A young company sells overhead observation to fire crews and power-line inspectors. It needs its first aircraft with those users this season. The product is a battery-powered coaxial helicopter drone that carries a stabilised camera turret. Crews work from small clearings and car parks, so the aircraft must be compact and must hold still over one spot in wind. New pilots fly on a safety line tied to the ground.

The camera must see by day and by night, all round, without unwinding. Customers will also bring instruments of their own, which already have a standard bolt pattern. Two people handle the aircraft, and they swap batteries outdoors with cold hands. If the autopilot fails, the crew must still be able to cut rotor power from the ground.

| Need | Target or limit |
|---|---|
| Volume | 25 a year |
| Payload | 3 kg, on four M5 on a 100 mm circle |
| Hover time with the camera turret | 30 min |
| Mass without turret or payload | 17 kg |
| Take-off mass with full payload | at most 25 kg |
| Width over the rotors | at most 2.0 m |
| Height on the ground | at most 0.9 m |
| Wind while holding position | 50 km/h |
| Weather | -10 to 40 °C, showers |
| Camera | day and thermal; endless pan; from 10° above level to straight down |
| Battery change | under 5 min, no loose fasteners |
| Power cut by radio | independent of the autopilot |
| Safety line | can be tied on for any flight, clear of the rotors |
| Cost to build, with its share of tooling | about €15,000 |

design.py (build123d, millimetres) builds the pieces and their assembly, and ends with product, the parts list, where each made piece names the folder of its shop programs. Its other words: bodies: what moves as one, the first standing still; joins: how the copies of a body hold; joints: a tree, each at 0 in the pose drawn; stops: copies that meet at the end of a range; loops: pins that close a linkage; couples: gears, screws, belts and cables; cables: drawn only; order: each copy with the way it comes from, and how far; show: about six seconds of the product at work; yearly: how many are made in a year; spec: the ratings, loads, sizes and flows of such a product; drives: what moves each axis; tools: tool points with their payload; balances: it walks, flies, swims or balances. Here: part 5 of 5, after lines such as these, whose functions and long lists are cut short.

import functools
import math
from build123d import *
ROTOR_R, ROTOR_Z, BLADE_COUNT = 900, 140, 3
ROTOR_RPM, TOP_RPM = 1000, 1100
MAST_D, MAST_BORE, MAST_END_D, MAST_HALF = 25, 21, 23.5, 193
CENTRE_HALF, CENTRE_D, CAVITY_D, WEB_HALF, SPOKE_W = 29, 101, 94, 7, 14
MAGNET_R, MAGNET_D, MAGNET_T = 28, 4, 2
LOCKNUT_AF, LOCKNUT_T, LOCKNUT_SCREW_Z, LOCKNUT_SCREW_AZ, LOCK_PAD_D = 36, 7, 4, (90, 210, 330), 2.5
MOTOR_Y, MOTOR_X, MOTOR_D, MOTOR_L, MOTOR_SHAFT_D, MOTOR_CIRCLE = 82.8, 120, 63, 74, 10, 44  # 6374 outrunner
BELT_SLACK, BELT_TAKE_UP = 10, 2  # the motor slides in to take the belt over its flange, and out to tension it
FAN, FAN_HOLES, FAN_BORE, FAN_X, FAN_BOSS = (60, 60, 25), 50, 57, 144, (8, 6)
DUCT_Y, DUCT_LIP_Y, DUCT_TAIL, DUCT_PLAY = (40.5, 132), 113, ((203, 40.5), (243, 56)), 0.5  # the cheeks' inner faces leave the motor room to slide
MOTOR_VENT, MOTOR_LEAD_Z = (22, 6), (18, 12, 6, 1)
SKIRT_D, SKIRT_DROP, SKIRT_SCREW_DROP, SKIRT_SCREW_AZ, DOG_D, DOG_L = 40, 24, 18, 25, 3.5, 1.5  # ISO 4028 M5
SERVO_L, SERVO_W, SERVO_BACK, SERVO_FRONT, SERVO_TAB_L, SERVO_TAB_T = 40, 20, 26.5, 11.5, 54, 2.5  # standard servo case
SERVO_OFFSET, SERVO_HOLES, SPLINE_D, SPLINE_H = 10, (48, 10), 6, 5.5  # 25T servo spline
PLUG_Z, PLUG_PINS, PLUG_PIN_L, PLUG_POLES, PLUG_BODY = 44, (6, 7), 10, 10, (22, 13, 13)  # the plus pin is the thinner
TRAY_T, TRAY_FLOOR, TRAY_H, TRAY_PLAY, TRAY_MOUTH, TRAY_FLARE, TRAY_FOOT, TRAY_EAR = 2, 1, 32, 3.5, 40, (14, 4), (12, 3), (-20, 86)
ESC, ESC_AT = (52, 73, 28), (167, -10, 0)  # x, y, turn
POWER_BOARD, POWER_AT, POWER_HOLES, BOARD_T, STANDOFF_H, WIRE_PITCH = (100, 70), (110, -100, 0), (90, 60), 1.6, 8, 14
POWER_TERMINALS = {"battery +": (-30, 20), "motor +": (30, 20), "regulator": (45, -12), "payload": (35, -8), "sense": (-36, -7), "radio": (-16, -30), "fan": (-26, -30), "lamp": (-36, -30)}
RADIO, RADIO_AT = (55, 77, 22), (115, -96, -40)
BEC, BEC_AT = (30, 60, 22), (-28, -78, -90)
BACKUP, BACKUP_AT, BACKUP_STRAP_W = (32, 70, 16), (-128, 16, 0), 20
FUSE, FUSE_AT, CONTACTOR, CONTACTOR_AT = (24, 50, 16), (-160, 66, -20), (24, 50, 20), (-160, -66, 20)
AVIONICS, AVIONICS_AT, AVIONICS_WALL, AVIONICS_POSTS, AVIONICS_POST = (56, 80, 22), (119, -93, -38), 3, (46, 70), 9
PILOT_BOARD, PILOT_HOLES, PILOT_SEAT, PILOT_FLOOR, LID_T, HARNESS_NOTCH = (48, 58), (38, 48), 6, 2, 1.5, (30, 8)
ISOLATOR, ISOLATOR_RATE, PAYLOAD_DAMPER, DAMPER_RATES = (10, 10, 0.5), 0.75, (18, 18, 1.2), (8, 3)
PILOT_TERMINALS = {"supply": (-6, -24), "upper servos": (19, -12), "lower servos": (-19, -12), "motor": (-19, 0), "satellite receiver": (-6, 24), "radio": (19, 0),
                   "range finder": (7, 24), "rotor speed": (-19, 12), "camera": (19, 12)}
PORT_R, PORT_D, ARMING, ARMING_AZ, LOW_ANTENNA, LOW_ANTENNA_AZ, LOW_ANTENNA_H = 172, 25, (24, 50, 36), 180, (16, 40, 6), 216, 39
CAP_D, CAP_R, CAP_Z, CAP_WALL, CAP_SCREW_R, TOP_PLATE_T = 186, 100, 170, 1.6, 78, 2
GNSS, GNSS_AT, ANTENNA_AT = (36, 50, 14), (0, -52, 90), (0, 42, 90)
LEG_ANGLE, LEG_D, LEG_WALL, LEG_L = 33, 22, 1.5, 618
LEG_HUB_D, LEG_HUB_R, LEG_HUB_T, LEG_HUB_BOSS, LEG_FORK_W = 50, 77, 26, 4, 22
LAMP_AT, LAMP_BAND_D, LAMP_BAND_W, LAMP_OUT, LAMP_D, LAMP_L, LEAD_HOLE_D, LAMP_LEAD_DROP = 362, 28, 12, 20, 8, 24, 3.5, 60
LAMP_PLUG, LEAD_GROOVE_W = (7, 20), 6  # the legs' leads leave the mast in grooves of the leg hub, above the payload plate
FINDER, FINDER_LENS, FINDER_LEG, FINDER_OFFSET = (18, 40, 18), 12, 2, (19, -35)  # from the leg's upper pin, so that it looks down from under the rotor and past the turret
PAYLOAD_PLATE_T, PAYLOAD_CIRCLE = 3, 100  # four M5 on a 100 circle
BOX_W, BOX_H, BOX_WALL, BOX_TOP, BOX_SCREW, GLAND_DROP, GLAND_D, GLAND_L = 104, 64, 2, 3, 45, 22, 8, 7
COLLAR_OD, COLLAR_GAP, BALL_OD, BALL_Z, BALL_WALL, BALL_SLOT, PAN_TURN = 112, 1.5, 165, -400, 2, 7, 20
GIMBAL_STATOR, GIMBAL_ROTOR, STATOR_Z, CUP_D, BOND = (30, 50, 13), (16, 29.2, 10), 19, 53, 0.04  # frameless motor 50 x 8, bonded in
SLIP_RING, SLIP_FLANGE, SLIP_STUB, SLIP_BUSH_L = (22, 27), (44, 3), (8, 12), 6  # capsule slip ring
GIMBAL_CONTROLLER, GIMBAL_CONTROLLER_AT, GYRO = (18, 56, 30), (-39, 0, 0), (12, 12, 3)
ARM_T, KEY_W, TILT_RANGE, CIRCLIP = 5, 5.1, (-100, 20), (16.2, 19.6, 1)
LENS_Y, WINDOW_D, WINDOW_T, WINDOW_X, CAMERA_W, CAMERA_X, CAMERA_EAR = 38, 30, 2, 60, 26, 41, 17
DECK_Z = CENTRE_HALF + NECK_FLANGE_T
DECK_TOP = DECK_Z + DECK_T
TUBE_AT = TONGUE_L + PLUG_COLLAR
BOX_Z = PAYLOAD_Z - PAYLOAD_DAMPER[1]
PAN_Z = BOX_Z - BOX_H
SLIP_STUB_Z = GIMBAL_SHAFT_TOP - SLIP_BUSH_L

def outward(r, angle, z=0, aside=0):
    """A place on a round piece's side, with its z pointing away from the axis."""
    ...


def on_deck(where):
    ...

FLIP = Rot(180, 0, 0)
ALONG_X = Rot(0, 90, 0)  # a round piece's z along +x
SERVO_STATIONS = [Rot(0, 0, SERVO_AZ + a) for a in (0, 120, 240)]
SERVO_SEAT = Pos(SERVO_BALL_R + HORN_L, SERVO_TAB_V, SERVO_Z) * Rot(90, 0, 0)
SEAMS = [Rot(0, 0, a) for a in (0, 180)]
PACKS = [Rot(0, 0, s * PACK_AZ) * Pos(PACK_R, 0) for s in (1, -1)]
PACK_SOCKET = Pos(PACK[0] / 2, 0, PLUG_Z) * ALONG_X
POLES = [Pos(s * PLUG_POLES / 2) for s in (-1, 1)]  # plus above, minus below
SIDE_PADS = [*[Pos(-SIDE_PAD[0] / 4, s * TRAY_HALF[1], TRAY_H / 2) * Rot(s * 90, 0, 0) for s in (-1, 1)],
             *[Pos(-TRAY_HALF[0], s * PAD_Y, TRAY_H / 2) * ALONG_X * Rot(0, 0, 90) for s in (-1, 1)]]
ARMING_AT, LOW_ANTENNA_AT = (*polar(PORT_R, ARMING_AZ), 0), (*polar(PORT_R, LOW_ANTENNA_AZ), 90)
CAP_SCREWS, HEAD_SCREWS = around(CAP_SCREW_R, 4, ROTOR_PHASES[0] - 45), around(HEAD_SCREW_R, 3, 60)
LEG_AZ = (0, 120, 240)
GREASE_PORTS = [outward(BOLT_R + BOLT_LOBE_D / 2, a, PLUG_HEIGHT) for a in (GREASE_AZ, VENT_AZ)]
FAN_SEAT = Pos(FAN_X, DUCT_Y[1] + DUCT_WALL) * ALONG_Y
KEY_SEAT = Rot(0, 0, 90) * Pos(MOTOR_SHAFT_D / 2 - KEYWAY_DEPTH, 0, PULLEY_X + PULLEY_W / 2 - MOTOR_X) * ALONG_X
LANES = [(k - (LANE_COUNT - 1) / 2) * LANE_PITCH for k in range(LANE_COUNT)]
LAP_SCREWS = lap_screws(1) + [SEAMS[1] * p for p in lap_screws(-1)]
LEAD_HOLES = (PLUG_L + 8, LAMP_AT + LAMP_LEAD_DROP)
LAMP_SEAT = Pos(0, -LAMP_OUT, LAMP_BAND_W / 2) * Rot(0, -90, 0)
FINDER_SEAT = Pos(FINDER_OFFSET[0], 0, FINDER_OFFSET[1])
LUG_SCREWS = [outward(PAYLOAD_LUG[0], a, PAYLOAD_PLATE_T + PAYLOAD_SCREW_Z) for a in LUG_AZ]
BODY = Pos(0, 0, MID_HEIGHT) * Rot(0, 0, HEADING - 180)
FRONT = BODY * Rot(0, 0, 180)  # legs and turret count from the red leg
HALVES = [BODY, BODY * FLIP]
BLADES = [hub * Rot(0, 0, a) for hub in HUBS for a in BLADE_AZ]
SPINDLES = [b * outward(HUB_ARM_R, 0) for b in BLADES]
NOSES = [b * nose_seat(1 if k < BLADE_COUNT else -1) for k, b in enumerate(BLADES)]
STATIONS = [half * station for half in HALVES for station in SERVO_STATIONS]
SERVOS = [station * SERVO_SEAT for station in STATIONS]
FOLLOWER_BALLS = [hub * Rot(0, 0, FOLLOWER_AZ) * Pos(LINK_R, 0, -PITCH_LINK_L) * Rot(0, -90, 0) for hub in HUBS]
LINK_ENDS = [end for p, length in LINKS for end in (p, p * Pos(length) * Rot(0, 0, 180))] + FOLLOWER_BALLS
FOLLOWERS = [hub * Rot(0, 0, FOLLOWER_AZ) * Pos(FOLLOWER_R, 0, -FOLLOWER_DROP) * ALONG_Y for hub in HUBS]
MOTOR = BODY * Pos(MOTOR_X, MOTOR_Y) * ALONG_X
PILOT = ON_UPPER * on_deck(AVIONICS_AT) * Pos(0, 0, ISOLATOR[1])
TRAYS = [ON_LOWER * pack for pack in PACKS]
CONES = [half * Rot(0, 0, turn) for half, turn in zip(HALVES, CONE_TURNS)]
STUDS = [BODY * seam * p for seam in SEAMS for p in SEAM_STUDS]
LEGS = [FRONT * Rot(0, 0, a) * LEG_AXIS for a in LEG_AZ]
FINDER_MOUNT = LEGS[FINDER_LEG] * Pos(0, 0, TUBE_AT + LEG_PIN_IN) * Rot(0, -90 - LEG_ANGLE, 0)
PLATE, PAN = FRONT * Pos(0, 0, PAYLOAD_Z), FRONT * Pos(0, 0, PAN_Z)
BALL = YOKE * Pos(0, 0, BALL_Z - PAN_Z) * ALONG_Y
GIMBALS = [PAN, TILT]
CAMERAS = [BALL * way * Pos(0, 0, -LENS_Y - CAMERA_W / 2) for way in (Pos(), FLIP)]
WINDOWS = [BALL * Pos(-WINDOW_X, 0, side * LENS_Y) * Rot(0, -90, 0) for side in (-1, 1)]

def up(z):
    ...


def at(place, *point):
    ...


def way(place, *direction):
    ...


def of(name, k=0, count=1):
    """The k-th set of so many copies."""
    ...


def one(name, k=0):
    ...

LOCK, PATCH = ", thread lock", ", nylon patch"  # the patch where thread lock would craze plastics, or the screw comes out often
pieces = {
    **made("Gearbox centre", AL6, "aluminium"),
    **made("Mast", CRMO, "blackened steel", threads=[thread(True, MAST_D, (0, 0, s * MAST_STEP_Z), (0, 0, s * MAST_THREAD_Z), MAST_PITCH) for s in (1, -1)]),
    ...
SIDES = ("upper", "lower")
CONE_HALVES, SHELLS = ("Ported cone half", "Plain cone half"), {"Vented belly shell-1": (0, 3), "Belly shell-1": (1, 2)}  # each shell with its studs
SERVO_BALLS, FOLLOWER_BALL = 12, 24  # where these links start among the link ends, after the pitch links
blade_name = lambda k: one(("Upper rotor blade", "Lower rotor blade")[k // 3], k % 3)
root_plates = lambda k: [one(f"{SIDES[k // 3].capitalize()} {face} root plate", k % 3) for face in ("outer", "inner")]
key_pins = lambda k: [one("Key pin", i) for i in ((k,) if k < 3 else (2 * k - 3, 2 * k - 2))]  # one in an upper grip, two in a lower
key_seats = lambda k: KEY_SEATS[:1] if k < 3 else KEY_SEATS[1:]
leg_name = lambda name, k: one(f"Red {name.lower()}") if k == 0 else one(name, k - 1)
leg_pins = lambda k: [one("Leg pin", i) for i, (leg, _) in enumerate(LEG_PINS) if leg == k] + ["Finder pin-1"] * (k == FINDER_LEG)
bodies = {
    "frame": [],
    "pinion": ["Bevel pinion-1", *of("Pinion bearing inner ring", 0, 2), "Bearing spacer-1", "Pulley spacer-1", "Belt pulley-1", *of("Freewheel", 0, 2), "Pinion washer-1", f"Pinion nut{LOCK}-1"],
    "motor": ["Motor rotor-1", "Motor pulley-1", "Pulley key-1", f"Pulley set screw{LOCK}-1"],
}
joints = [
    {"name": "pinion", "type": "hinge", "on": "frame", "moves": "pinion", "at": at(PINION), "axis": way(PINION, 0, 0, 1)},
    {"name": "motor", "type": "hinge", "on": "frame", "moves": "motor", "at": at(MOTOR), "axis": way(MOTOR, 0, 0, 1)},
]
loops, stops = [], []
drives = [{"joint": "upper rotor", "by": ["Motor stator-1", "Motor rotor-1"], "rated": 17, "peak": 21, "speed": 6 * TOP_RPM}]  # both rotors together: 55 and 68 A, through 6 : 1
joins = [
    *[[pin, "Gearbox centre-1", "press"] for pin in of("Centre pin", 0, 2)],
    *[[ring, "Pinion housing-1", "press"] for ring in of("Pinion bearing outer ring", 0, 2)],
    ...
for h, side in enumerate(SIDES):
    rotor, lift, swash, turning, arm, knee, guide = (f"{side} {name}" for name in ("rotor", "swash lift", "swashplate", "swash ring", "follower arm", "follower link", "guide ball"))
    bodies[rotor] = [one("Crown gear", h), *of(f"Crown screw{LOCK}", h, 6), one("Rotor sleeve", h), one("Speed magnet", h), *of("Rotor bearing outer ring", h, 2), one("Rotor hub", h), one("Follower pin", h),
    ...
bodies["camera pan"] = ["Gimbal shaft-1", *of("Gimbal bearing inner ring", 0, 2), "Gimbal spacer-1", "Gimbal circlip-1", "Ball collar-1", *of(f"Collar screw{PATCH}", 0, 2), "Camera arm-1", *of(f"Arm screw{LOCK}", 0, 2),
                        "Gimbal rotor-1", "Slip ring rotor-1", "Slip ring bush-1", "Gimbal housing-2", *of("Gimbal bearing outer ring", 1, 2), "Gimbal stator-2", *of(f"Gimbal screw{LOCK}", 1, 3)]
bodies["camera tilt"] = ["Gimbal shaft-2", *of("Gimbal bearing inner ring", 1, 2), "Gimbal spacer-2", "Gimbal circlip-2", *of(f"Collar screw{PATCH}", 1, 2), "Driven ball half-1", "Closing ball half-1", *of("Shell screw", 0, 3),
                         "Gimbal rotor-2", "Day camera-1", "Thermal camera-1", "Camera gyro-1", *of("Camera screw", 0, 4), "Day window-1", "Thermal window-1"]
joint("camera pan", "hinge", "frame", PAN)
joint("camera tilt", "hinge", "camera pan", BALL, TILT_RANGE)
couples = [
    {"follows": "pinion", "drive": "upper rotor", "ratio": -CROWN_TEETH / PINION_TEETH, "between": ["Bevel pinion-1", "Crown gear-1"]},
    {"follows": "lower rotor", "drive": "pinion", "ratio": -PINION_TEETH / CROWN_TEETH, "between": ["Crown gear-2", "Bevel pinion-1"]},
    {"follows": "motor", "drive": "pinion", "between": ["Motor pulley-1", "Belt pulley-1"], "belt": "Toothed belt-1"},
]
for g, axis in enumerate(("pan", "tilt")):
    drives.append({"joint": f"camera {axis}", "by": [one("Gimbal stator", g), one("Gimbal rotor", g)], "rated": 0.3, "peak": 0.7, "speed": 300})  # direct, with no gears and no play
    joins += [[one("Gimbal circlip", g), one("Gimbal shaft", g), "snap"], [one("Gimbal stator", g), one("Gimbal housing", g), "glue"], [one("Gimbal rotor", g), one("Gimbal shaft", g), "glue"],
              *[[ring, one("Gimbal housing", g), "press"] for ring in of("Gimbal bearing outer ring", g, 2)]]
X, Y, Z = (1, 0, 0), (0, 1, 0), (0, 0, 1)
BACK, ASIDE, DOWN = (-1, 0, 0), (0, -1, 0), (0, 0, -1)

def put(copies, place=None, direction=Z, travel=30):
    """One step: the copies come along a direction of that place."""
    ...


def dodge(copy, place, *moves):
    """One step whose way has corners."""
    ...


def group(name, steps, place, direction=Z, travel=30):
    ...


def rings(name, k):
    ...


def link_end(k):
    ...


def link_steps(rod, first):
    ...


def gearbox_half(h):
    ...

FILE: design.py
def deck_steps(h):
    """Servos and the guide go on a deck before it is bolted to the gearbox."""
    steps = []
    for k in range(3 * h, 3 * h + 3):
        steps += group(f"servo {k + 1}", [put(one("Servo mount", k)), put([one("Swash servo case", k), one("Swash servo horn", k)], SERVOS[k], Z, 40),
                                          *[dodge(screw, SERVOS[k], (0, 0, 8.2), (0, s * 12, 0)) for screw, s in zip(of(f"Servo screw{LOCK}", k, 4), (1, 1, -1, -1))]], HALVES[h], Z, 30)
    return steps + [put(of(f"Mount screw{LOCK}", h, 6), HALVES[h], DOWN, 10), put(one("Swash guide", h), HALVES[h], Z, 30), put(of(f"Guide screw{PATCH}", h, 2), HALVES[h], DOWN, 12)]


def swash_steps(h):
    half, side = HALVES[h], SIDES[h]
    steps = group(f"{side} swashplate", [
        put(one("Swash fixed ring", h)), put(one("Guide pin", h), half, X, 20), put(one("Guide ball", h), half, X, 20),
        *group(f"{side} turning ring", [put(one("Swash turning ring", h)), put(rings("Swash bearing", h), half, DOWN, 12), put(of(f"Ring screw{LOCK}", h, 3), half, DOWN, 10)], half, Z, 12),
        put(one("Swash ball", h), half, Z, 15), put(one("Swash socket ring", h), half, Z, 15), put(of(f"Swash screw{LOCK}", h, 3), half, Z, 20)], half, Z, 130)
    steps.append(put(one("Swash stop ring", h), half, Z, 90))
    for k in range(3 * h, 3 * h + 3):
        steps += [{"group": f"servo link {k + 1}", "steps": link_steps(one("Short rod", k), SERVO_BALLS + 2 * k)},
                  dodge(f"@servo link {k + 1}", STATIONS[k], (0, -12, 0), (12, 0, 0), (0, 0, 160))]
    for k in range(3 * h, 3 * h + 3):
        steps += [{"group": f"pitch link {k + 1}", "steps": [*link_steps(one("Pitch rod", k), 2 * k), put(one("Pitch arm", k), LINK_ENDS[2 * k + 1], Z, 15)]},
                  dodge(f"@pitch link {k + 1}", LINK_ENDS[2 * k], (0, 0, -6), (120, 0, 0))]
    return steps + group(f"{side} follower", [
        put(one("Follower link", h)), put(one("Short rod", 6 + h), half, DOWN, 15), put(link_end(FOLLOWER_BALL + h), half, DOWN, 15),
        put(one("Follower arm", h), FOLLOWERS[h], BACK, 15), put(one("Follower pin", 2 + h), FOLLOWERS[h], Z, 15)], FOLLOWER_BALLS[h], DOWN, 200)


def head_steps(h):
    half, own = HALVES[h], range(3 * h, 3 * h + 3)
    steps = [*group(f"{SIDES[h]} hub", [put(one("Rotor hub", h)), put(rings("Rotor bearing", 2 * h + 1), half, Z, 15)], half, Z, 85),
             put(one("Follower pin", h), FOLLOWERS[h], Z, 90), *[put(one(f"Hub screw{LOCK}", k), BLADES[k] * Rot(0, 0, SKIRT_SCREW_AZ), X, 60) for k in own],
             put(one("Locknut", h), half, Z, 40), *[put(screw, half * Rot(0, 0, a), X, 20) for screw, a in zip(of(f"Locknut set screw{LOCK}", h, 3), LOCKNUT_SCREW_AZ)]]
    for k in own:
        p = SPINDLES[k]
        steps += [*group(f"grip {k + 1}", [
            put(one("Blade grip", k)), put(rings("Grip bearing", 2 * k), p, DOWN, 10), put([one("Thrust bearing housing race", k), one("Thrust bearing shaft race", k)], p, Z, 65),
            put(one("Blade spindle", k), p, DOWN, 35), put(one("Grip shim", 2 * k + 1), p, Z, 60), put(rings("Grip bearing", 2 * k + 1), p, Z, 60), put(one("Grip retainer", k), p, Z, 55),
            put(one(f"Spindle bolt{LOCK}", k), p, Z, 65), put(one("Grip shim", 2 * k), p, DOWN, 25),
            *[put(pin, p * seat, Z, 15) for pin, seat in zip(key_pins(k), key_seats(k))]], p, Z, 60),
            put(of(f"Pitch arm screw{LOCK}", k, 2), BLADES[k], Y, 25), put(one(f"Cross bolt{LOCK}", k), BLADES[k], ASIDE, 60)]
    return steps


def cone_steps(h):
    """The plain half goes on first, and the ported half comes down on its straps."""
    cone, side, lift = CONES[h], SIDES[h], (0, 0, 6.6)
    straps = [step for k in range(2 * h, 2 * h + 2) for step in group(f"cone strap {k + 1}", [put(one("Cone strap", k)), *[put(insert, cone * p, Z, 8) for insert, p in zip(of("Strap insert", k, 3), LAP_SCREWS[3 * (k % 2):])]], cone, DOWN, 70)]
    return [{"group": f"{side} plain half", "steps": [put(one("Plain cone half", h)), put(one("Rim seal", 2 * h + 1), cone, Z, 50), *straps]}, dodge(f"@{side} plain half", cone, lift, (0, -245, 0)),
            {"group": f"{side} ported half", "steps": [put(one("Ported cone half", h)), put(one("Rim seal", 2 * h), cone, Z, 50)]}, dodge(f"@{side} ported half", cone, lift, (0, 230, 0)),
            put(of(f"Cone screw{PATCH}", h, 6), HALVES[h], Z, 60), *[put(screw, cone * p, Z, 10) for screw, p in zip(of(f"Strap screw{PATCH}", h, 6), LAP_SCREWS)]]


def shell_steps(shell, direction):
    """The studs stay in the shell for good; to take it off they are given a quarter turn, and its ends are sprung clear of the posts."""
    return [*group(shell[:-2].lower(), [put(shell), *[put(one("Stud retainer", k), STUDS[k], Z, 10) for k in SHELLS[shell]]], BODY, direction, 260),
            *[{**put(one("Belly stud", k), STUDS[k], Z, 15), "turn": {"at": at(STUDS[k]), "axis": way(STUDS[k], *Z), "angle": -90}} for k in SHELLS[shell]]]


def blade_steps(k):
    p, plates = BLADES[k], root_plates(k)
    return [*group(f"blade {k + 1}", [put(blade_name(k)), put(of("Nose pin", k, 3), NOSES[k], X, 25), put(one("Blade nose", k), NOSES[k], X, 20), put(one("Root bush", k), p, Z, 30),
                                      put(plates[0], p, Z, 10), put(plates[1], p, DOWN, 10)], p, X, 50), put(one("Root bolt", k), p, Z, 45), put(one("Root nut", k), p, DOWN, 15)]


def gimbal_steps(g):
    """The housing with its bearings, on the plate of the pan or the tilt drive."""
    p = GIMBALS[g]
    return [*group(f"gimbal housing {g + 1}", [put(one("Gimbal housing", g)), put(rings("Gimbal bearing", 2 * g), p, DOWN, 10), put(one("Gimbal spacer", g), p, Z, 35), put(rings("Gimbal bearing", 2 * g + 1), p, Z, 25)], p),
            put(of(f"Gimbal screw{LOCK}", g, 3), p, DOWN, 15)]


def torque_motor_steps(g):
    return [put(one("Gimbal circlip", g), GIMBALS[g], Z, 20), put([one("Gimbal stator", g), one("Gimbal rotor", g)], GIMBALS[g], Z, 20)]


def ball_steps(k, half, camera, window):
    return [put(half), put(window, WINDOWS[k], Z, 30), put(camera, CAMERAS[k], Z, 60), put(of("Camera screw", k, 2), CAMERAS[k], Z, 60)]


def leg_steps(k):
    p = LEGS[k]
    lamp = [put("Lamp band-1", p, Z, 260), put("Heading lamp-1", p * LAMP_SEAT, Z, 25), put(of("Lead grommet", 0, 2), p, ASIDE, 10), put("Lamp plug-1", p, X, 10)] if k == 0 else []
    finder = group("range finder", [put("Finder bracket-1"), put("Range finder-1", BODY, DOWN, 10), put(of(f"Finder screw{PATCH}", 0, 2), BODY, Z, 50)], p, DOWN, 70) if k == FINDER_LEG else []
    return [*group(f"leg {k + 1}", [put(leg_name("Leg", k)), *lamp, *finder, put(leg_name("Leg plug", k), p, DOWN, 45), put(leg_name("Foot", k), p, Z, 45), put(leg_pins(k), p, Y, 35)], p, Z, 60),
            put(of("Leg bolt", k, 2), p, Y, 35), put(of("Leg nut", k, 2), p, ASIDE, 15)]


def tray_steps(k):
    return group(f"battery tray {k + 1}", [put(one("Battery tray", k)), *[put(pad, TRAYS[k] * p, Z, 10) for pad, p in zip(of("Tray pad", k, 4), SIDE_PADS)]], BODY)


def battery_steps(k):
    return [put(one("Flight battery", k), TRAYS[k], X, 160), {"put": [one("Battery strap", k)], "in_place": "tied"}, put(one("Battery plug", k), TRAYS[k], X, 15)]


unit_screw, case_screw, board_screw = of(f"Unit screw{LOCK}", 0, 10), of(f"Case screw{PATCH}", 0, 10), of(f"Board screw{LOCK}", 0, 12)
order = [
    put("Gearbox centre-1"), put("Mast-1", BODY, Z, 230), put("Centre pin-1", BODY, Y, 55), put("Centre pin-2", BODY, ASIDE, 55), put("Harness bush-1", BODY, BACK, 45),
    put("Grease nipple-1", BODY * GREASE_PORTS[0], Z, 15), put("Gearbox vent-1", BODY * GREASE_PORTS[1], Z, 15), put("Housing shim-1", BODY, X, 10),
    # the freewheels are pressed on at the bench, with the pinion's head on the anvil; the housing's screws then go in through the pulley's holes
    *group("pinion", [put("Pinion housing-1"), put("Housing O-ring-1", BODY, BACK, 10), put(rings("Pinion bearing", 0), BODY, BACK, 12), put("Bearing spacer-1", BODY, X, 35), put(rings("Pinion bearing", 1), BODY, X, 12),
                      put("Bevel pinion-1", BODY, BACK, 75), put("Pulley spacer-1", BODY, X, 35),
                      *group("pulley", [put("Belt pulley-1"), put("Freewheel-1", BODY, X, 25), put("Freewheel-2", BODY, X, 15)], BODY, X, 35),
                      put("Pinion washer-1", BODY, X, 15), put(f"Pinion nut{LOCK}-1", BODY, X, 15)], BODY, X, 35),
    put(of(f"Housing screw{LOCK}", 0, 4), BODY, X, 70), *gearbox_half(0), *gearbox_half(1),
    *group("lower deck", [
        put("Lower deck-1"), put(of("Tray nut", 0, 8), BODY, DOWN, 10), put(of("Board standoff", 0, 4), BODY, DOWN, 15), put(of("Antenna standoff", 0, 2), BODY, Z, 15), *deck_steps(1),
        put("Motor controller-1", BODY), put(unit_screw[:2], BODY, DOWN, 60), put(["Radio-1", "Ground antenna-1"], BODY, DOWN, 40),
        put(unit_screw[2:4], BODY, Z, 15), put(of(f"Antenna screw{PATCH}", 0, 2), BODY, DOWN, 40),
        put("Power board-1", BODY), put(board_screw[:4], BODY), *tray_steps(0), *tray_steps(1), put(of(f"Tray screw{PATCH}", 0, 8), BODY),
        *group("motor", [put("Motor plate-1"), put(["Motor stator-1", "Motor rotor-1"], BODY, X, 45), put(of(f"Motor screw{LOCK}", 0, 4), BODY, BACK, 40),
                         put("Pulley key-1", MOTOR * KEY_SEAT, Z, 10), put("Motor pulley-1", BODY, BACK, 30), put(f"Pulley set screw{LOCK}-1", MOTOR, X, 35)], BODY, Z, 70), put(of(f"Motor plate screw{LOCK}", 1, 2), BODY, DOWN, 60)], BODY, DOWN, 240),
    put(of(f"Neck screw{LOCK}", 1, 6), BODY, DOWN, 180),
    # the motor slides in along its slots; the belt goes in through the service window, over the large pulley's free face and then over the small one's flange; the motor is drawn out until 10 N bend a span by 1.3 mm
    {"put": ["Toothed belt-1"], "in_place": "threaded"},
    {"group": "fan", "steps": [put("Fan duct-1"), put(of("Fan insert", 0, 4), BODY, Y, 10), put("Cooling fan-1", BODY, Y, 10), put(of(f"Fan screw{PATCH}", 0, 4), BODY, Y, 35)]},
    dodge("@fan", BODY, (0, BELT_SLACK + DUCT_PLAY, 0), (130, 0, 0)), put(of("Duct screw", 1, 2), BODY, DOWN, 30),
    put(of("Deck spacer", 0, 10), BODY, Z, 70), put(of("Cone post", 1, 6), BODY, DOWN, 30), put(of(f"Spacer screw{LOCK}", 1, 4), BODY, DOWN, 30),
    *group("upper deck", [
        put("Upper deck-1"), *deck_steps(0), put(of("Deck pad", 0, 4), BODY, DOWN, 10), put(["Servo regulator-1", "Arming socket-1", "Main fuse-1", "Main contactor-1", "Backup tape-1"], BODY),
        put("Backup battery-1", BODY), {"put": ["Backup strap-1"], "in_place": "tied"},
        *group("avionics", [put("Avionics box-1"), put(of("Avionics isolator", 0, 4), BODY, DOWN, 10), put("Autopilot board-1", BODY), put(board_screw[4:8], BODY),
                            put("Box vent-2", PILOT, X, 10), put(of("Cable seal", 0, 2), BODY), *group("avionics lid", [put("Avionics lid-1"), put("Avionics gasket-1", BODY, DOWN, 10)], BODY), put(board_screw[8:], BODY)], BODY),
        put(unit_screw[4:] + case_screw[:6], BODY, DOWN, 12)], BODY, Z, 170),
    put(of(f"Neck screw{LOCK}", 0, 6), BODY, Z, 180), put(of(f"Motor plate screw{LOCK}", 0, 2) + of("Duct screw", 0, 2), BODY, Z, 60), put(of("Cone post", 0, 6), BODY), put(of(f"Spacer screw{LOCK}", 0, 4), BODY),
    *[step for k, seam in enumerate(SEAMS) for step in group(f"seam post {k + 1}", [put(one("Seam post", k)), *[put(one("Belly receptacle", i), STUDS[i], DOWN, 10) for i in (2 * k, 2 * k + 1)]], BODY * seam, X, 40)],
    *[put(of("Seam post screw", h, 4), HALVES[h], Z, 40) for h in range(2)],
    *swash_steps(0), *swash_steps(1), *head_steps(0), *head_steps(1),
    *group("top", [put("Top plate-1"), put(["Mast head-1", "Satellite receiver-1", "Radio antenna-1"], BODY), put(of(f"Top plate screw{LOCK}", 0, 3) + case_screw[6:], BODY, DOWN, 12)], BODY),
    put("Mast head pin-1", BODY, X, 35), put("Cable bush-1", BODY), put("Cap-1", BODY, Z, 50),
    *[dodge(one("Cap screw", k), BODY, (0, 0, -55), tuple(2 * p.position)) for k, p in enumerate(CAP_SCREWS)],  # before the cone, so that a driver has 120 mm under them
    *cone_steps(0), *cone_steps(1), put(of("Seam pad", 0, 2), BODY), put("Port seal-1", BODY), put("Arming plug-1", BODY, Z, 50), *[step for k in range(2 * BLADE_COUNT) for step in blade_steps(k)],
    put("Leg hub-1", BODY, DOWN, 40), put("Leg hub pin-1", FRONT, BACK, 90), *leg_steps(0), *leg_steps(1), *leg_steps(2),
    *group("turret", [
        put("Pan deck-1"), *gimbal_steps(0), put("Gimbal controller-1", BODY), put(of(f"Controller screw{LOCK}", 0, 2), BODY, DOWN, 15), put("Turret drum-1", BODY, DOWN), put(of("Drum screw", 0, 4), BODY),
        *group("yoke", [
            put("Gimbal shaft-1"), put("Ball collar-1", BODY, DOWN), put(of(f"Collar screw{PATCH}", 0, 2), BODY, DOWN, 40),
            *group("ball", [
                put("Camera arm-1"), *gimbal_steps(1),
                *group("driven half", [*ball_steps(0, "Driven ball half-1", "Day camera-1", "Day window-1"), put("Camera gyro-1", BALL), put("Gimbal shaft-2", BALL), put(of(f"Collar screw{PATCH}", 1, 2), BALL, DOWN, 75)], BALL, DOWN, 90),
                *torque_motor_steps(1), *group("closing half", ball_steps(1, "Closing ball half-1", "Thermal camera-1", "Thermal window-1"), BALL, Z, 90),
                put(of("Shell screw", 0, 3), BALL, Z, 80)], BODY, DOWN, 50),
            put(of(f"Arm screw{LOCK}", 0, 2), BODY, Z, 50)], BODY, DOWN, 60),
        *torque_motor_steps(0),
        *group("payload box", [
            put("Payload box-1"), put(of("Damper insert", 0, 4), BODY), put(["Payload connector-1", "Box vent-1"], FRONT, Y, 15), dodge("Connector nut-1", FRONT, (0, -10, 0), (0, 0, -55)),
            put(["Slip ring stator-1", "Slip ring rotor-1"], BODY, DOWN, 65), put(of(f"Slip ring screw{PATCH}", 0, 2), BODY), put("Slip ring bush-1", BODY, DOWN, 35), put(of("Payload damper", 0, 4), BODY),
            *group("payload plate", [put("Payload plate-1"), put("Cable bush-2", BODY, DOWN, 10)], BODY), put(of(f"Damper screw{LOCK}", 0, 4), BODY),
            put(of("Turret keeper", 0, 2), BODY, Z, 50), put(of("Keeper nut", 0, 2), BODY, DOWN, 65)], BODY, Z, 45),
        put(of(f"Box screw{PATCH}", 0, 4), BODY, Z, 100)], BODY, DOWN, 40),
    *[put(one(f"Payload plate screw{PATCH}", k), PLATE * p, Z, 80) for k, p in enumerate(LUG_SCREWS)],
    *battery_steps(0), *battery_steps(1),
    *shell_steps("Vented belly shell-1", Y), *shell_steps("Belly shell-1", ASIDE),
]


def cable(d, finish, *corners, bend=3.6):
    """Straights and bends through corners. A pair (body, place) says whose corners follow; at first the frame's, from BODY."""
    body, place, points = "frame", BODY, []
    for corner in corners:
        if isinstance(corner, tuple) and isinstance(corner[0], str):
            body, place = corner
        else:
            points.append((body, (place * Pos(corner)).position))
    legs = [b[1] - a[1] for a, b in zip(points, points[1:])]
    through = [(*points[0], legs[0])]
    for (body, corner), before, after in zip(points[1:], legs, legs[1:]):
        back = bend * d * math.tan(math.radians(before.get_angle(after)) / 2) if bend else 0.48 * min(before.length, after.length)
        through += [(body, corner - before.normalized() * back, before), (body, corner + after.normalized() * back, after)] if back > 0.3 else [(body, corner, after)]
    return {"d": d, "finish": finish, "through": [[body, [round(v, 2) for v in p], [round(v, 4) for v in u.normalized()]] for body, p, u in through + [(*points[-1], legs[-1])]]}


def cores(*corners):
    """A camera's minus, plus and thin video coax side by side, as loose cores that twist in the tilt shaft."""
    aside = lambda corner, k: corner if isinstance(corner[0], str) else tuple(v + 0.85 * k for v in corner)
    return [cable(1.2, colour, *[aside(c, k) for c in corners]) for k, colour in zip((-1, 0, 1), (MINUS, PLUS, SIGNAL))]


def into_ball(x, z):
    """From the slip ring down the pan shaft and the arm, over the tilt motor and into its hollow shaft."""
    return ("camera pan", BALL), (x, RING_END, z), (x, -72, z), (4.5 * x - 3.5, -44, 22), (4.5 * x - 3.5, -40, 54), (x, 0, 54), (x, 0, 30), ("camera tilt", BALL)


def leave(terminal, straight):
    return terminal.position, (terminal * up(straight)).position


def enter(terminal, straight):
    return leave(terminal, straight)[::-1]


def unit_side(where, size, z, end, aside=0):
    """A terminal on a unit's end face, with its z pointing out."""
    return on_deck(where) * Pos(aside, end * size[1] / 2, z) * Rot(-90 * end, 0, 0)

def from_pilot(name, end, lane, straight, shift=0):
    """From a plug of the autopilot up under the lid, through a hole of the seal at one end of the box, and so far straight on."""
    (x, y), lane, z = PILOT_TERMINALS[name], LANES[lane], AVIONICS[2] - HARNESS_NOTCH[1] / 2
    near = abs(x - lane) < 4
    plug = (lane, y) if near else (x, y + shift)
    points = [(*plug, PILOT_SEAT + BOARD_T), (*plug, z), *[(lane, end * (PILOT_BOARD[1] / 2), z)] * (not near), (lane, end * (AVIONICS[1] / 2 + straight), z)]
    return [(on_deck(AVIONICS_AT) * up(DECK_TOP + ISOLATOR[1]) * Pos(p)).position for p in points]


pack_pole = lambda k, pole: PACKS[k] * up(TRAY_FLOOR - DECK_Z) * PACK_SOCKET * POLES["+-".index(pole)] * up(PLUG_BODY[2])
power_pad = lambda name, x=0, y=0: on_deck(POWER_AT) * Pos(x, y, STANDOFF_H + BOARD_T - DECK_TOP) * Pos(*POWER_TERMINALS[name])
servo_back = lambda k: (Pos(), FLIP)[k // 3] * SERVO_STATIONS[k % 3] * SERVO_SEAT * Pos(SERVO_OFFSET + SERVO_L / 2, 0, 6 - SERVO_BACK) * ALONG_X
motor_lead = lambda k: Pos(MOTOR_X + 4, MOTOR_Y - math.sqrt((MOTOR_D / 2) ** 2 - MOTOR_LEAD_Z[k] ** 2), MOTOR_LEAD_Z[k]) * Rot(90, 0, 0)
sensor_top = lambda side: side * Pos(MAGNET_R, 0, CENTRE_HALF + 16)
mast_port = lambda y, z: Pos(-CENTRE_D / 2, y, z) * Rot(0, -90, 0)
on_leg = lambda k, z: (LEGS[k] * Pos(LEG_D / 2 + 2.5, 0, TUBE_AT + z)).position
esc_end, esc_top = functools.partial(unit_side, ESC_AT, ESC, 11 - DECK_Z), lambda x, y: on_deck(ESC_AT) * Pos(x, y, ESC[2] - DECK_Z)
bec_end, bec_high = (functools.partial(unit_side, BEC_AT, BEC, DECK_TOP + z) for z in (5, 12))
radio_end, radio_low = (functools.partial(unit_side, RADIO_AT, RADIO, -DECK_TOP - z) for z in (6, 12))
arming_end, arming_high = (functools.partial(unit_side, ARMING_AT, ARMING, DECK_TOP + z) for z in (9, 24))
fuse_end, contactor_end, backup_end = (functools.partial(unit_side, where, size, DECK_TOP + 9) for where, size in ((FUSE_AT, FUSE), (CONTACTOR_AT, CONTACTOR), (BACKUP_AT, BACKUP)))
FAN_LEAD = FAN_SEAT * outward(FAN[0] / 2, 180, FAN[2] / 2)
GROOVE_Z, PLUG_X = -MAST_HALF - LEG_HUB_BOSS / 2, (LEG_D + LAMP_PLUG[0]) / 2
PLUS, MINUS, SIGNAL, LEAD, ROPE = "red rubber", "black rubber", "light grey plastic", "#2c2c30 plastic", "#d9e24a fabric"
WORLD, UNDERSIDE, KNOT, GLAND_Z = ("frame", Pos()), ("frame", FRONT), (-38, -130, -112), BOX_Z - GLAND_DROP
RING_END = BALL_Z - PAN_Z - SLIP_STUB_Z  # where the slip ring's turning leads start, seen from the ball

# Rails
#   44.4 V, 38 A in hover and 68 A peak: two 6-cell packs in series through the 100 A fuse, the arming plug and the contactor, to the power board's shunt and on to the motor controller; 8 AWG.
#     The return is laced to the feed all the way, so that the compass sees no loop.
#   44.4 V, 2 A: the turret, behind a fuse of its own; its controller makes the cameras' 12 V. The three branch fuses on this rail break 1500 A DC.
#   12 V, 3 A: the power board's converter, behind a 2 A fuse, for the radio; fan and lamp hang on it behind fuses of 1 A and 0.25 A.
#   7.4 V, 25 A: the servo regulator, behind an 8 A fuse, for the six swashplate servos (21 A at their peak), the autopilot and the radio's second input.
#     It charges the 2-cell backup battery and falls back on it, through the arming plug's second pole.
#   3.3 V, 0.15 A: a regulator of the autopilot's on the 7.4 V rail, for its controller, gyros and barometer alone.
#   5 V, 0.5 A: its second, current-limited regulator, for the satellite receiver, range finder and speed sensors, each behind a resettable fuse; a short in their leads leaves the controller running.
#   Where one lead reaches a unit, it is sheathed, with supply, return and signal cores, and ends in a keyed plug
#   The autopilot's leads are soft silicone, and leave its box in free loops, so that they don't stiffen its mounts. The turret's lead comes up through the payload plate's bush with its plug.
#   Leads are laced to the decks, and sleeved where they pass through them; neither is drawn
# Drivers and inputs
#   Rotor motor: the motor controller, by three phase leads; its Hall encoder and thermistor by a lead of their own. Throttle, current and voltage: autopilot J4. There is no brake.
#   Swashplate servos with their own drivers and encoders: autopilot J2 and J3, through the regulator's six ports.
#   Pan and tilt motors with their encoders, the gyro and both cameras: the gimbal controller, through the slip ring; it has power board J5, and autopilot J9 through the radio, both down the mast.
#   Speed sensors: J8. Satellite receiver and compass: J5. Range finder: J7. Radio: J6. Lamp: power board J6. Fan: power board J8.
#   Start: the arming plug wakes radio, autopilot and servos from the backup battery. The contactor stays open until the crew has stepped back and closes it by radio.
#   Stop: the radio's cut-off relay opens the contactor and the motor controller's enable, whatever the autopilot does. With the rotors at rest, pulling the arming plug opens both batteries.
cables = [
    cable(6, PLUS, *leave(pack_pole(0, "+"), 69), *enter(fuse_end(1), 70)),  # first pack to the fuse
    cable(6, PLUS, *leave(fuse_end(-1), 10), arming_end(1).position),  # fuse to the arming socket
    cable(6, PLUS, arming_end(-1).position, *enter(contactor_end(1), 10)),  # arming socket to the contactor
    cable(6, PLUS, *leave(contactor_end(-1), 79), *enter(pack_pole(1, "-"), 57)),  # contactor to the second pack
    cable(6, PLUS, *leave(pack_pole(1, "+"), 53), (-28, -206, 41), (68, -175, 46), (92, -138, 16), *enter(power_pad("battery +"), 40)),  # second pack, plus
    cable(6, MINUS, *leave(pack_pole(0, "-"), 12), (-124, 213, 27), (-137, 150, 45), (-152, 83, 56), (-149, -86, 60), (-130, -138, 49), (-73, -215, 41), (20, -182, 48), (72, -165, 42), (80, -138, 8), *enter(power_pad("battery +", 0, -WIRE_PITCH), 28)),  # the return
    cable(6, PLUS, *leave(power_pad("motor +"), 24), (143, -56, 19), *enter(esc_top(-14, -18), 18)),  # motor controller, plus
    cable(6, MINUS, *leave(power_pad("motor +", 0, -WIRE_PITCH), 22), (151, -52, 24), *enter(esc_top(-14, -4), 16)),  # motor controller, minus
    cable(4, MINUS, *leave(esc_top(-8, 12), 23), *enter(motor_lead(0), 30)),  # phase 1
    cable(4, MINUS, *leave(esc_top(-15, 12), 19), *enter(motor_lead(1), 26)),  # phase 2
    cable(4, MINUS, *leave(esc_top(-22, 12), 18), *enter(motor_lead(2), 22)),  # phase 3
    cable(2, SIGNAL, *leave(esc_top(-18, 28), 8), *enter(motor_lead(3), 19)),  # motor encoder and thermistor
    cable(4, PLUS, *leave(power_pad("regulator", 0, 2.5), 20), (52, -80, 22), *enter(bec_high(1, 10), 27)),  # servo regulator's supply
    cable(3, SIGNAL, *leave(power_pad("payload"), 13), (-56, -42, -9), *enter(mast_port(1.5, -2), 13), (1, 1.5, -2), UNDERSIDE, (-2, 6, -150), (-2, 6, -210), (-2, 42, -209), (-2, 72, -201), (-2, BOX_W / 2 + 7, GLAND_Z + 7)),  # turret supply
    cable(2, SIGNAL, *leave(radio_end(-1, -18), 8), (54, -105, -29), (-55, -33, -9), *enter(mast_port(-1.5, -2.5), 9), (-3, -1.5, -2.5), UNDERSIDE, (3, 1.5, -25), (3, 6, -70), (3, 6, -210), (1.5, 42, -209), (3, 72, -201), (2, BOX_W / 2 + 7, GLAND_Z + 7)),  # turret video and control
    cable(1.5, LEAD, *leave(power_pad("lamp"), 6), (-10, -73, -10), (-56, -31, -3), *enter(mast_port(-3, 0), 6), (5, -3, 0), UNDERSIDE, (-5, -3, -40), (3, -5, -120), (3, -5, GROOVE_Z), (14, 0, GROOVE_Z), (56, 0, GROOVE_Z),
          ("frame", LEGS[0] * up(TUBE_AT)), (PLUG_X, 0, 0)),  # lamp, as far as its plug
    cable(1.5, LEAD, ("frame", LEGS[0] * up(TUBE_AT)), (PLUG_X, 0, LAMP_PLUG[1]), (PLUG_X, 0, LAMP_PLUG[1] + 6), (12, -15, LEAD_HOLES[0] - 8), (0, -21, LEAD_HOLES[0]), (0, 0, LEAD_HOLES[0]), (0, 0, LEAD_HOLES[1]), (0, -LAMP_OUT, LEAD_HOLES[1]),
          (20, -LAMP_OUT, LEAD_HOLES[1]), (20, -LAMP_OUT, LAMP_AT + LAMP_BAND_W / 2), (LAMP_L / 2, -LAMP_OUT, LAMP_AT + LAMP_BAND_W / 2)),  # lamp
    cable(2, SIGNAL, *from_pilot("satellite receiver", 1, 1, 10), (128, -38, 64), (104, -48, 64), (52, -90, 64), (30, -76, 8), (-55, -54, -7), *enter(mast_port(-1.5, 2.5), 11), (0, -1.5, 2.5), (0, -6, 150), (0, -6, 204), (0, -44, 200), (0, -44, CAP_Z + GNSS[2])),  # satellite receiver
    cable(2, LEAD, *leave(radio_end(-1, -10), 7), (-52, -46, 24), *enter(mast_port(1.5, 2.5), 10), (0, 1.5, 2.5), (0, 6, 150), (0, 6, 204), (16, 42, 196), (16, 42, CAP_Z + 8)),  # antenna
    cable(2, LEAD, *leave(radio_low(-1, -20), 14), (0, -135, -46), *enter(unit_side(LOW_ANTENNA_AT, LOW_ANTENNA, -DECK_Z - STANDOFF_H - 3, -1), 12)),  # ground antenna
    cable(2, PLUS, *from_pilot("supply", -1, 1, 10), *enter(bec_end(1, -12), 12)),  # autopilot's supply, plus
    cable(2, MINUS, *from_pilot("supply", -1, 2, 12), *enter(bec_end(1, -9), 14)),  # autopilot's supply, minus
    cable(2, SIGNAL, *from_pilot("upper servos", -1, 5, 22), *enter(bec_end(1, 3), 20)),  # upper servo signals
    cable(2, SIGNAL, *from_pilot("lower servos", -1, 0, 8), *enter(bec_end(1, -4), 19)),  # lower servo signals
    cable(2, SIGNAL, *from_pilot("motor", -1, 3, 14, -1.5), (78, -152, 44), (76, -150, 10), *enter(power_pad("sense"), 12)),  # current and voltage
    cable(2, SIGNAL, *from_pilot("motor", 1, 3, 36, 1.5), *enter(esc_top(12, -20), 30)),  # throttle
    cable(2, SIGNAL, *from_pilot("radio", 1, 4, 16), (180, -52, 50), (208, -66, 41), (208, -68, -41), *enter(radio_end(1, 10), 8)),  # radio
    cable(2, SIGNAL, *from_pilot("camera", 1, 5, 10), (178, -62, 50), (205, -75, 41), (205, -77, -41), *enter(radio_end(1, 18), 6)),  # camera control
    cable(2, PLUS, *leave(radio_end(1, -10), 5), (210, -58, -43), (210, -60, -24), *enter(esc_end(-1, 14), 9)),  # remote cut-off, to the motor controller
    cable(2, PLUS, *leave(radio_low(-1, -4), 7), (62, -118, -33), (-27, -105, 37), *enter(contactor_end(-1, 8), 5)),  # remote cut-off, to the contactor
    cable(3, PLUS, *leave(power_pad("radio"), 14), (83, -154, -17), *enter(radio_end(-1, 10), 16)),  # radio's supply
    cable(2, PLUS, *leave(bec_high(1, -10), 21), *enter(radio_low(-1, 18), 27)),  # radio's second supply
    cable(1.5, PLUS, *leave(power_pad("fan"), 19), (76, -40, 24), (76, 40, 24), *enter(FAN_LEAD, 34)),  # fan, plus
    cable(1.5, MINUS, *leave(power_pad("fan", 2.5), 19), (78.5, -40, 24), (78.5, 40, 24), *enter(FAN_LEAD * Pos(0, 2.5), 31.5)),  # fan, minus
    cable(2, SIGNAL, *from_pilot("range finder", -1, 4, 18), (36, -122, 50), (20, -110, 24), (-4, -70, 16), (-60, -42, 14), *enter(mast_port(3.2, 0.6), 16), (-3, 3.2, 0.6), UNDERSIDE, (0, -4.5, -60), (-1, -4, GROOVE_Z),
          ("frame", FRONT * Rot(0, 0, LEG_AZ[FINDER_LEG])), (13, 0, GROOVE_Z), (57, 0, GROOVE_Z), ("frame", FINDER_MOUNT * FINDER_SEAT), (-26, 0, -FINDER[2] / 2), (-FINDER[0] / 2, 0, -FINDER[2] / 2)),  # range finder
    cable(2, SIGNAL, *from_pilot("rotor speed", 1, 2, 18, 1.5), (70, -20, 54), *enter(sensor_top(Pos()), 9)),  # upper speed sensor
    cable(2, SIGNAL, *from_pilot("rotor speed", 1, 0, 12, -1.5), (126, -42, 61), (106, -54, 63), (56, -94, 60), (40, -70, 20), (68, -54, -20), (56, -36, -50), *enter(sensor_top(FLIP), 10)),  # lower speed sensor
    cable(3, PLUS, *leave(backup_end(1, -8), 15), (-149, 59, 62), *enter(arming_high(1, 6), 4)),  # backup battery to the arming socket
    cable(3, PLUS, *leave(arming_high(-1, 6), 8), (-116, -51, 44), *enter(bec_high(-1, -10), 3)),  # arming socket to the regulator
    cable(3, MINUS, *leave(backup_end(-1, 4), 5), (-99, -52, 37), *enter(bec_high(-1, -5), 4)),  # backup battery, minus
    cable(2.5, LEAD, *leave(bec_end(-1, -8), 17), (-55, -88, 65), (76, -87, 52), *enter(servo_back(2), 10)),  # upper servo 3
    cable(2.5, LEAD, *leave(bec_end(-1, -4), 12), (-77, -54, 76), (-72, 56, 48), *enter(servo_back(0), 58)),  # upper servo 1
    cable(2.5, LEAD, *leave(bec_end(-1, 0), 3), (-112, -59, 48), *enter(servo_back(1), 9)),  # upper servo 2
    cable(2.5, LEAD, *leave(bec_end(-1, 4), 14), (-72, -59, 37), (-32, -83, -39), (4, -126, -46), *enter(servo_back(3), 10)),  # lower servo 1
    cable(2.5, LEAD, *leave(bec_end(-1, 8), 33), *enter(servo_back(4), 22)),  # lower servo 2
    cable(2.5, LEAD, *leave(bec_end(-1, 12), 9), (-70, -74, 57), (-65, 26, -22), (55, 100, -28), *enter(servo_back(5), 15)),  # lower servo 3
    cable(3, SIGNAL, ("frame", PAN), (-2, BOX_W / 2 - GLAND_L, BOX_H - GLAND_DROP), (-2, 22, BOX_H - GLAND_DROP), (-39, 22, BOX_H - GLAND_DROP), (-39, 22, GIMBAL_CONTROLLER[2])),  # gimbal controller, supply
    cable(2, SIGNAL, ("frame", PAN), (2, BOX_W / 2 - GLAND_L, BOX_H - GLAND_DROP), (2, 17, BOX_H - GLAND_DROP), (-39, 17, BOX_H - GLAND_DROP), (-39, 17, GIMBAL_CONTROLLER[2])),  # gimbal controller, video and control
    cable(2, LEAD, ("frame", PAN), (-36, 8, GIMBAL_CONTROLLER[2]), (-36, 8, 40), (-19, 8, 40), (-19, 8, STATOR_Z + GIMBAL_STATOR[2])),  # pan motor and encoder
    cable(3, LEAD, ("frame", PAN), (-39, 0, GIMBAL_CONTROLLER[2]), (-39, 0, 50), (-SLIP_RING[0] / 2, 0, 50)),  # slip ring
    cable(2, LEAD, ("camera pan", BALL), (0, RING_END, 2.2), (0, -72, 2.2), (0, -34, 22), (0, -34, 44), (0, -18, 44), (0, -18, ARM_T / 2 + STATOR_Z + GIMBAL_STATOR[2])),  # tilt motor and encoder
    *cores(*into_ball(-2, -0.8), (-2, 0, -32), (12 - CAMERA_X, 0, -32)),  # day camera
    *cores(*into_ball(2, -0.8), (2, 0, -36), (-23, -2, -36), (-23, -8, -20), (-36, -8, -10), (-36, -8, LENS_Y - CAMERA_W / 2)),  # thermal camera
    cable(1.2, LEAD, *into_ball(0, -1.8), (0, 3, -34), (-23, 3, -34), (-23, 3, -15), (-CAMERA_X, 3, -15), (-CAMERA_X, 3, CAMERA_W / 2 - LENS_Y + GYRO[2])),  # gyro
    cable(5, ROPE, WORLD, on_leg(2, LEG_L - 10), (-340, 330, -50), (-210, 100, -115), KNOT, bend=None),
    cable(5, ROPE, WORLD, on_leg(0, LEG_L - 10), (-150, -500, -25), (-110, -350, -90), (-72, -220, -150), KNOT, bend=None),
    cable(5, ROPE, WORLD, on_leg(1, LEG_L - 75), (475, 110, 42), (430, 90, 38), (370, 65, 18), (170, -20, 160), (80, -75, 305), (30, -112, 345), (8, -125, 270), (-18, -128, 50), KNOT, bend=None),
    cable(3, "stainless steel", WORLD, KNOT, (-15, -130, -165), (-33, -130, -198), (-54, -130, -170), (-42, -130, -116), bend=None),
    cable(6, ROPE, WORLD, (-33, -130, -190), (-25, -135, -240), (-10, -145, -300), bend=None),
]

servos = lambda *angles: {f"{side} servo {i + 1}": s * a for side, s in zip(SIDES, (1, -1)) for i, a in enumerate(angles)}
product = {
    "name": "IT180 coaxial helicopter drone",
    "yearly": 25,
    "balances": True,
    "pieces": pieces,
    "bodies": bodies,
    "joins": joins,
    "joints": joints,
    "stops": stops,
    "loops": loops,
    "couples": couples,
    "drives": drives,
    "tools": [{"on": "Payload plate-1", "at": at(PLATE), "payload_kg": 3}],
    "cables": cables,
    "order": order,
    "show": [
        {"move": {"upper rotor": 140, **servos(-18, -18, -18)}, "seconds": 1.5},
        {"move": {"upper rotor": 460, **servos(25, -12.5, -12.5), "camera pan": 180, "camera tilt": -30}, "seconds": 2, "steady": True},
        {"move": {"upper rotor": 780, **servos(0, 21, -21), "camera pan": 90, "camera tilt": -90}, "seconds": 2, "steady": True},
        {"move": {"upper rotor": 960, **servos(0, 0, 0), "camera pan": 0, "camera tilt": 0}, "seconds": 1.5},
    ],
    "spec": {"grams": 17000, "volts": 44.4, "watts": 1700, "run_hours": 0.5, "rpm": ROTOR_RPM, "use": "vehicle, outdoor", "mates": [["Payload plate-1", f"PCD {PAYLOAD_CIRCLE}"]]},
}
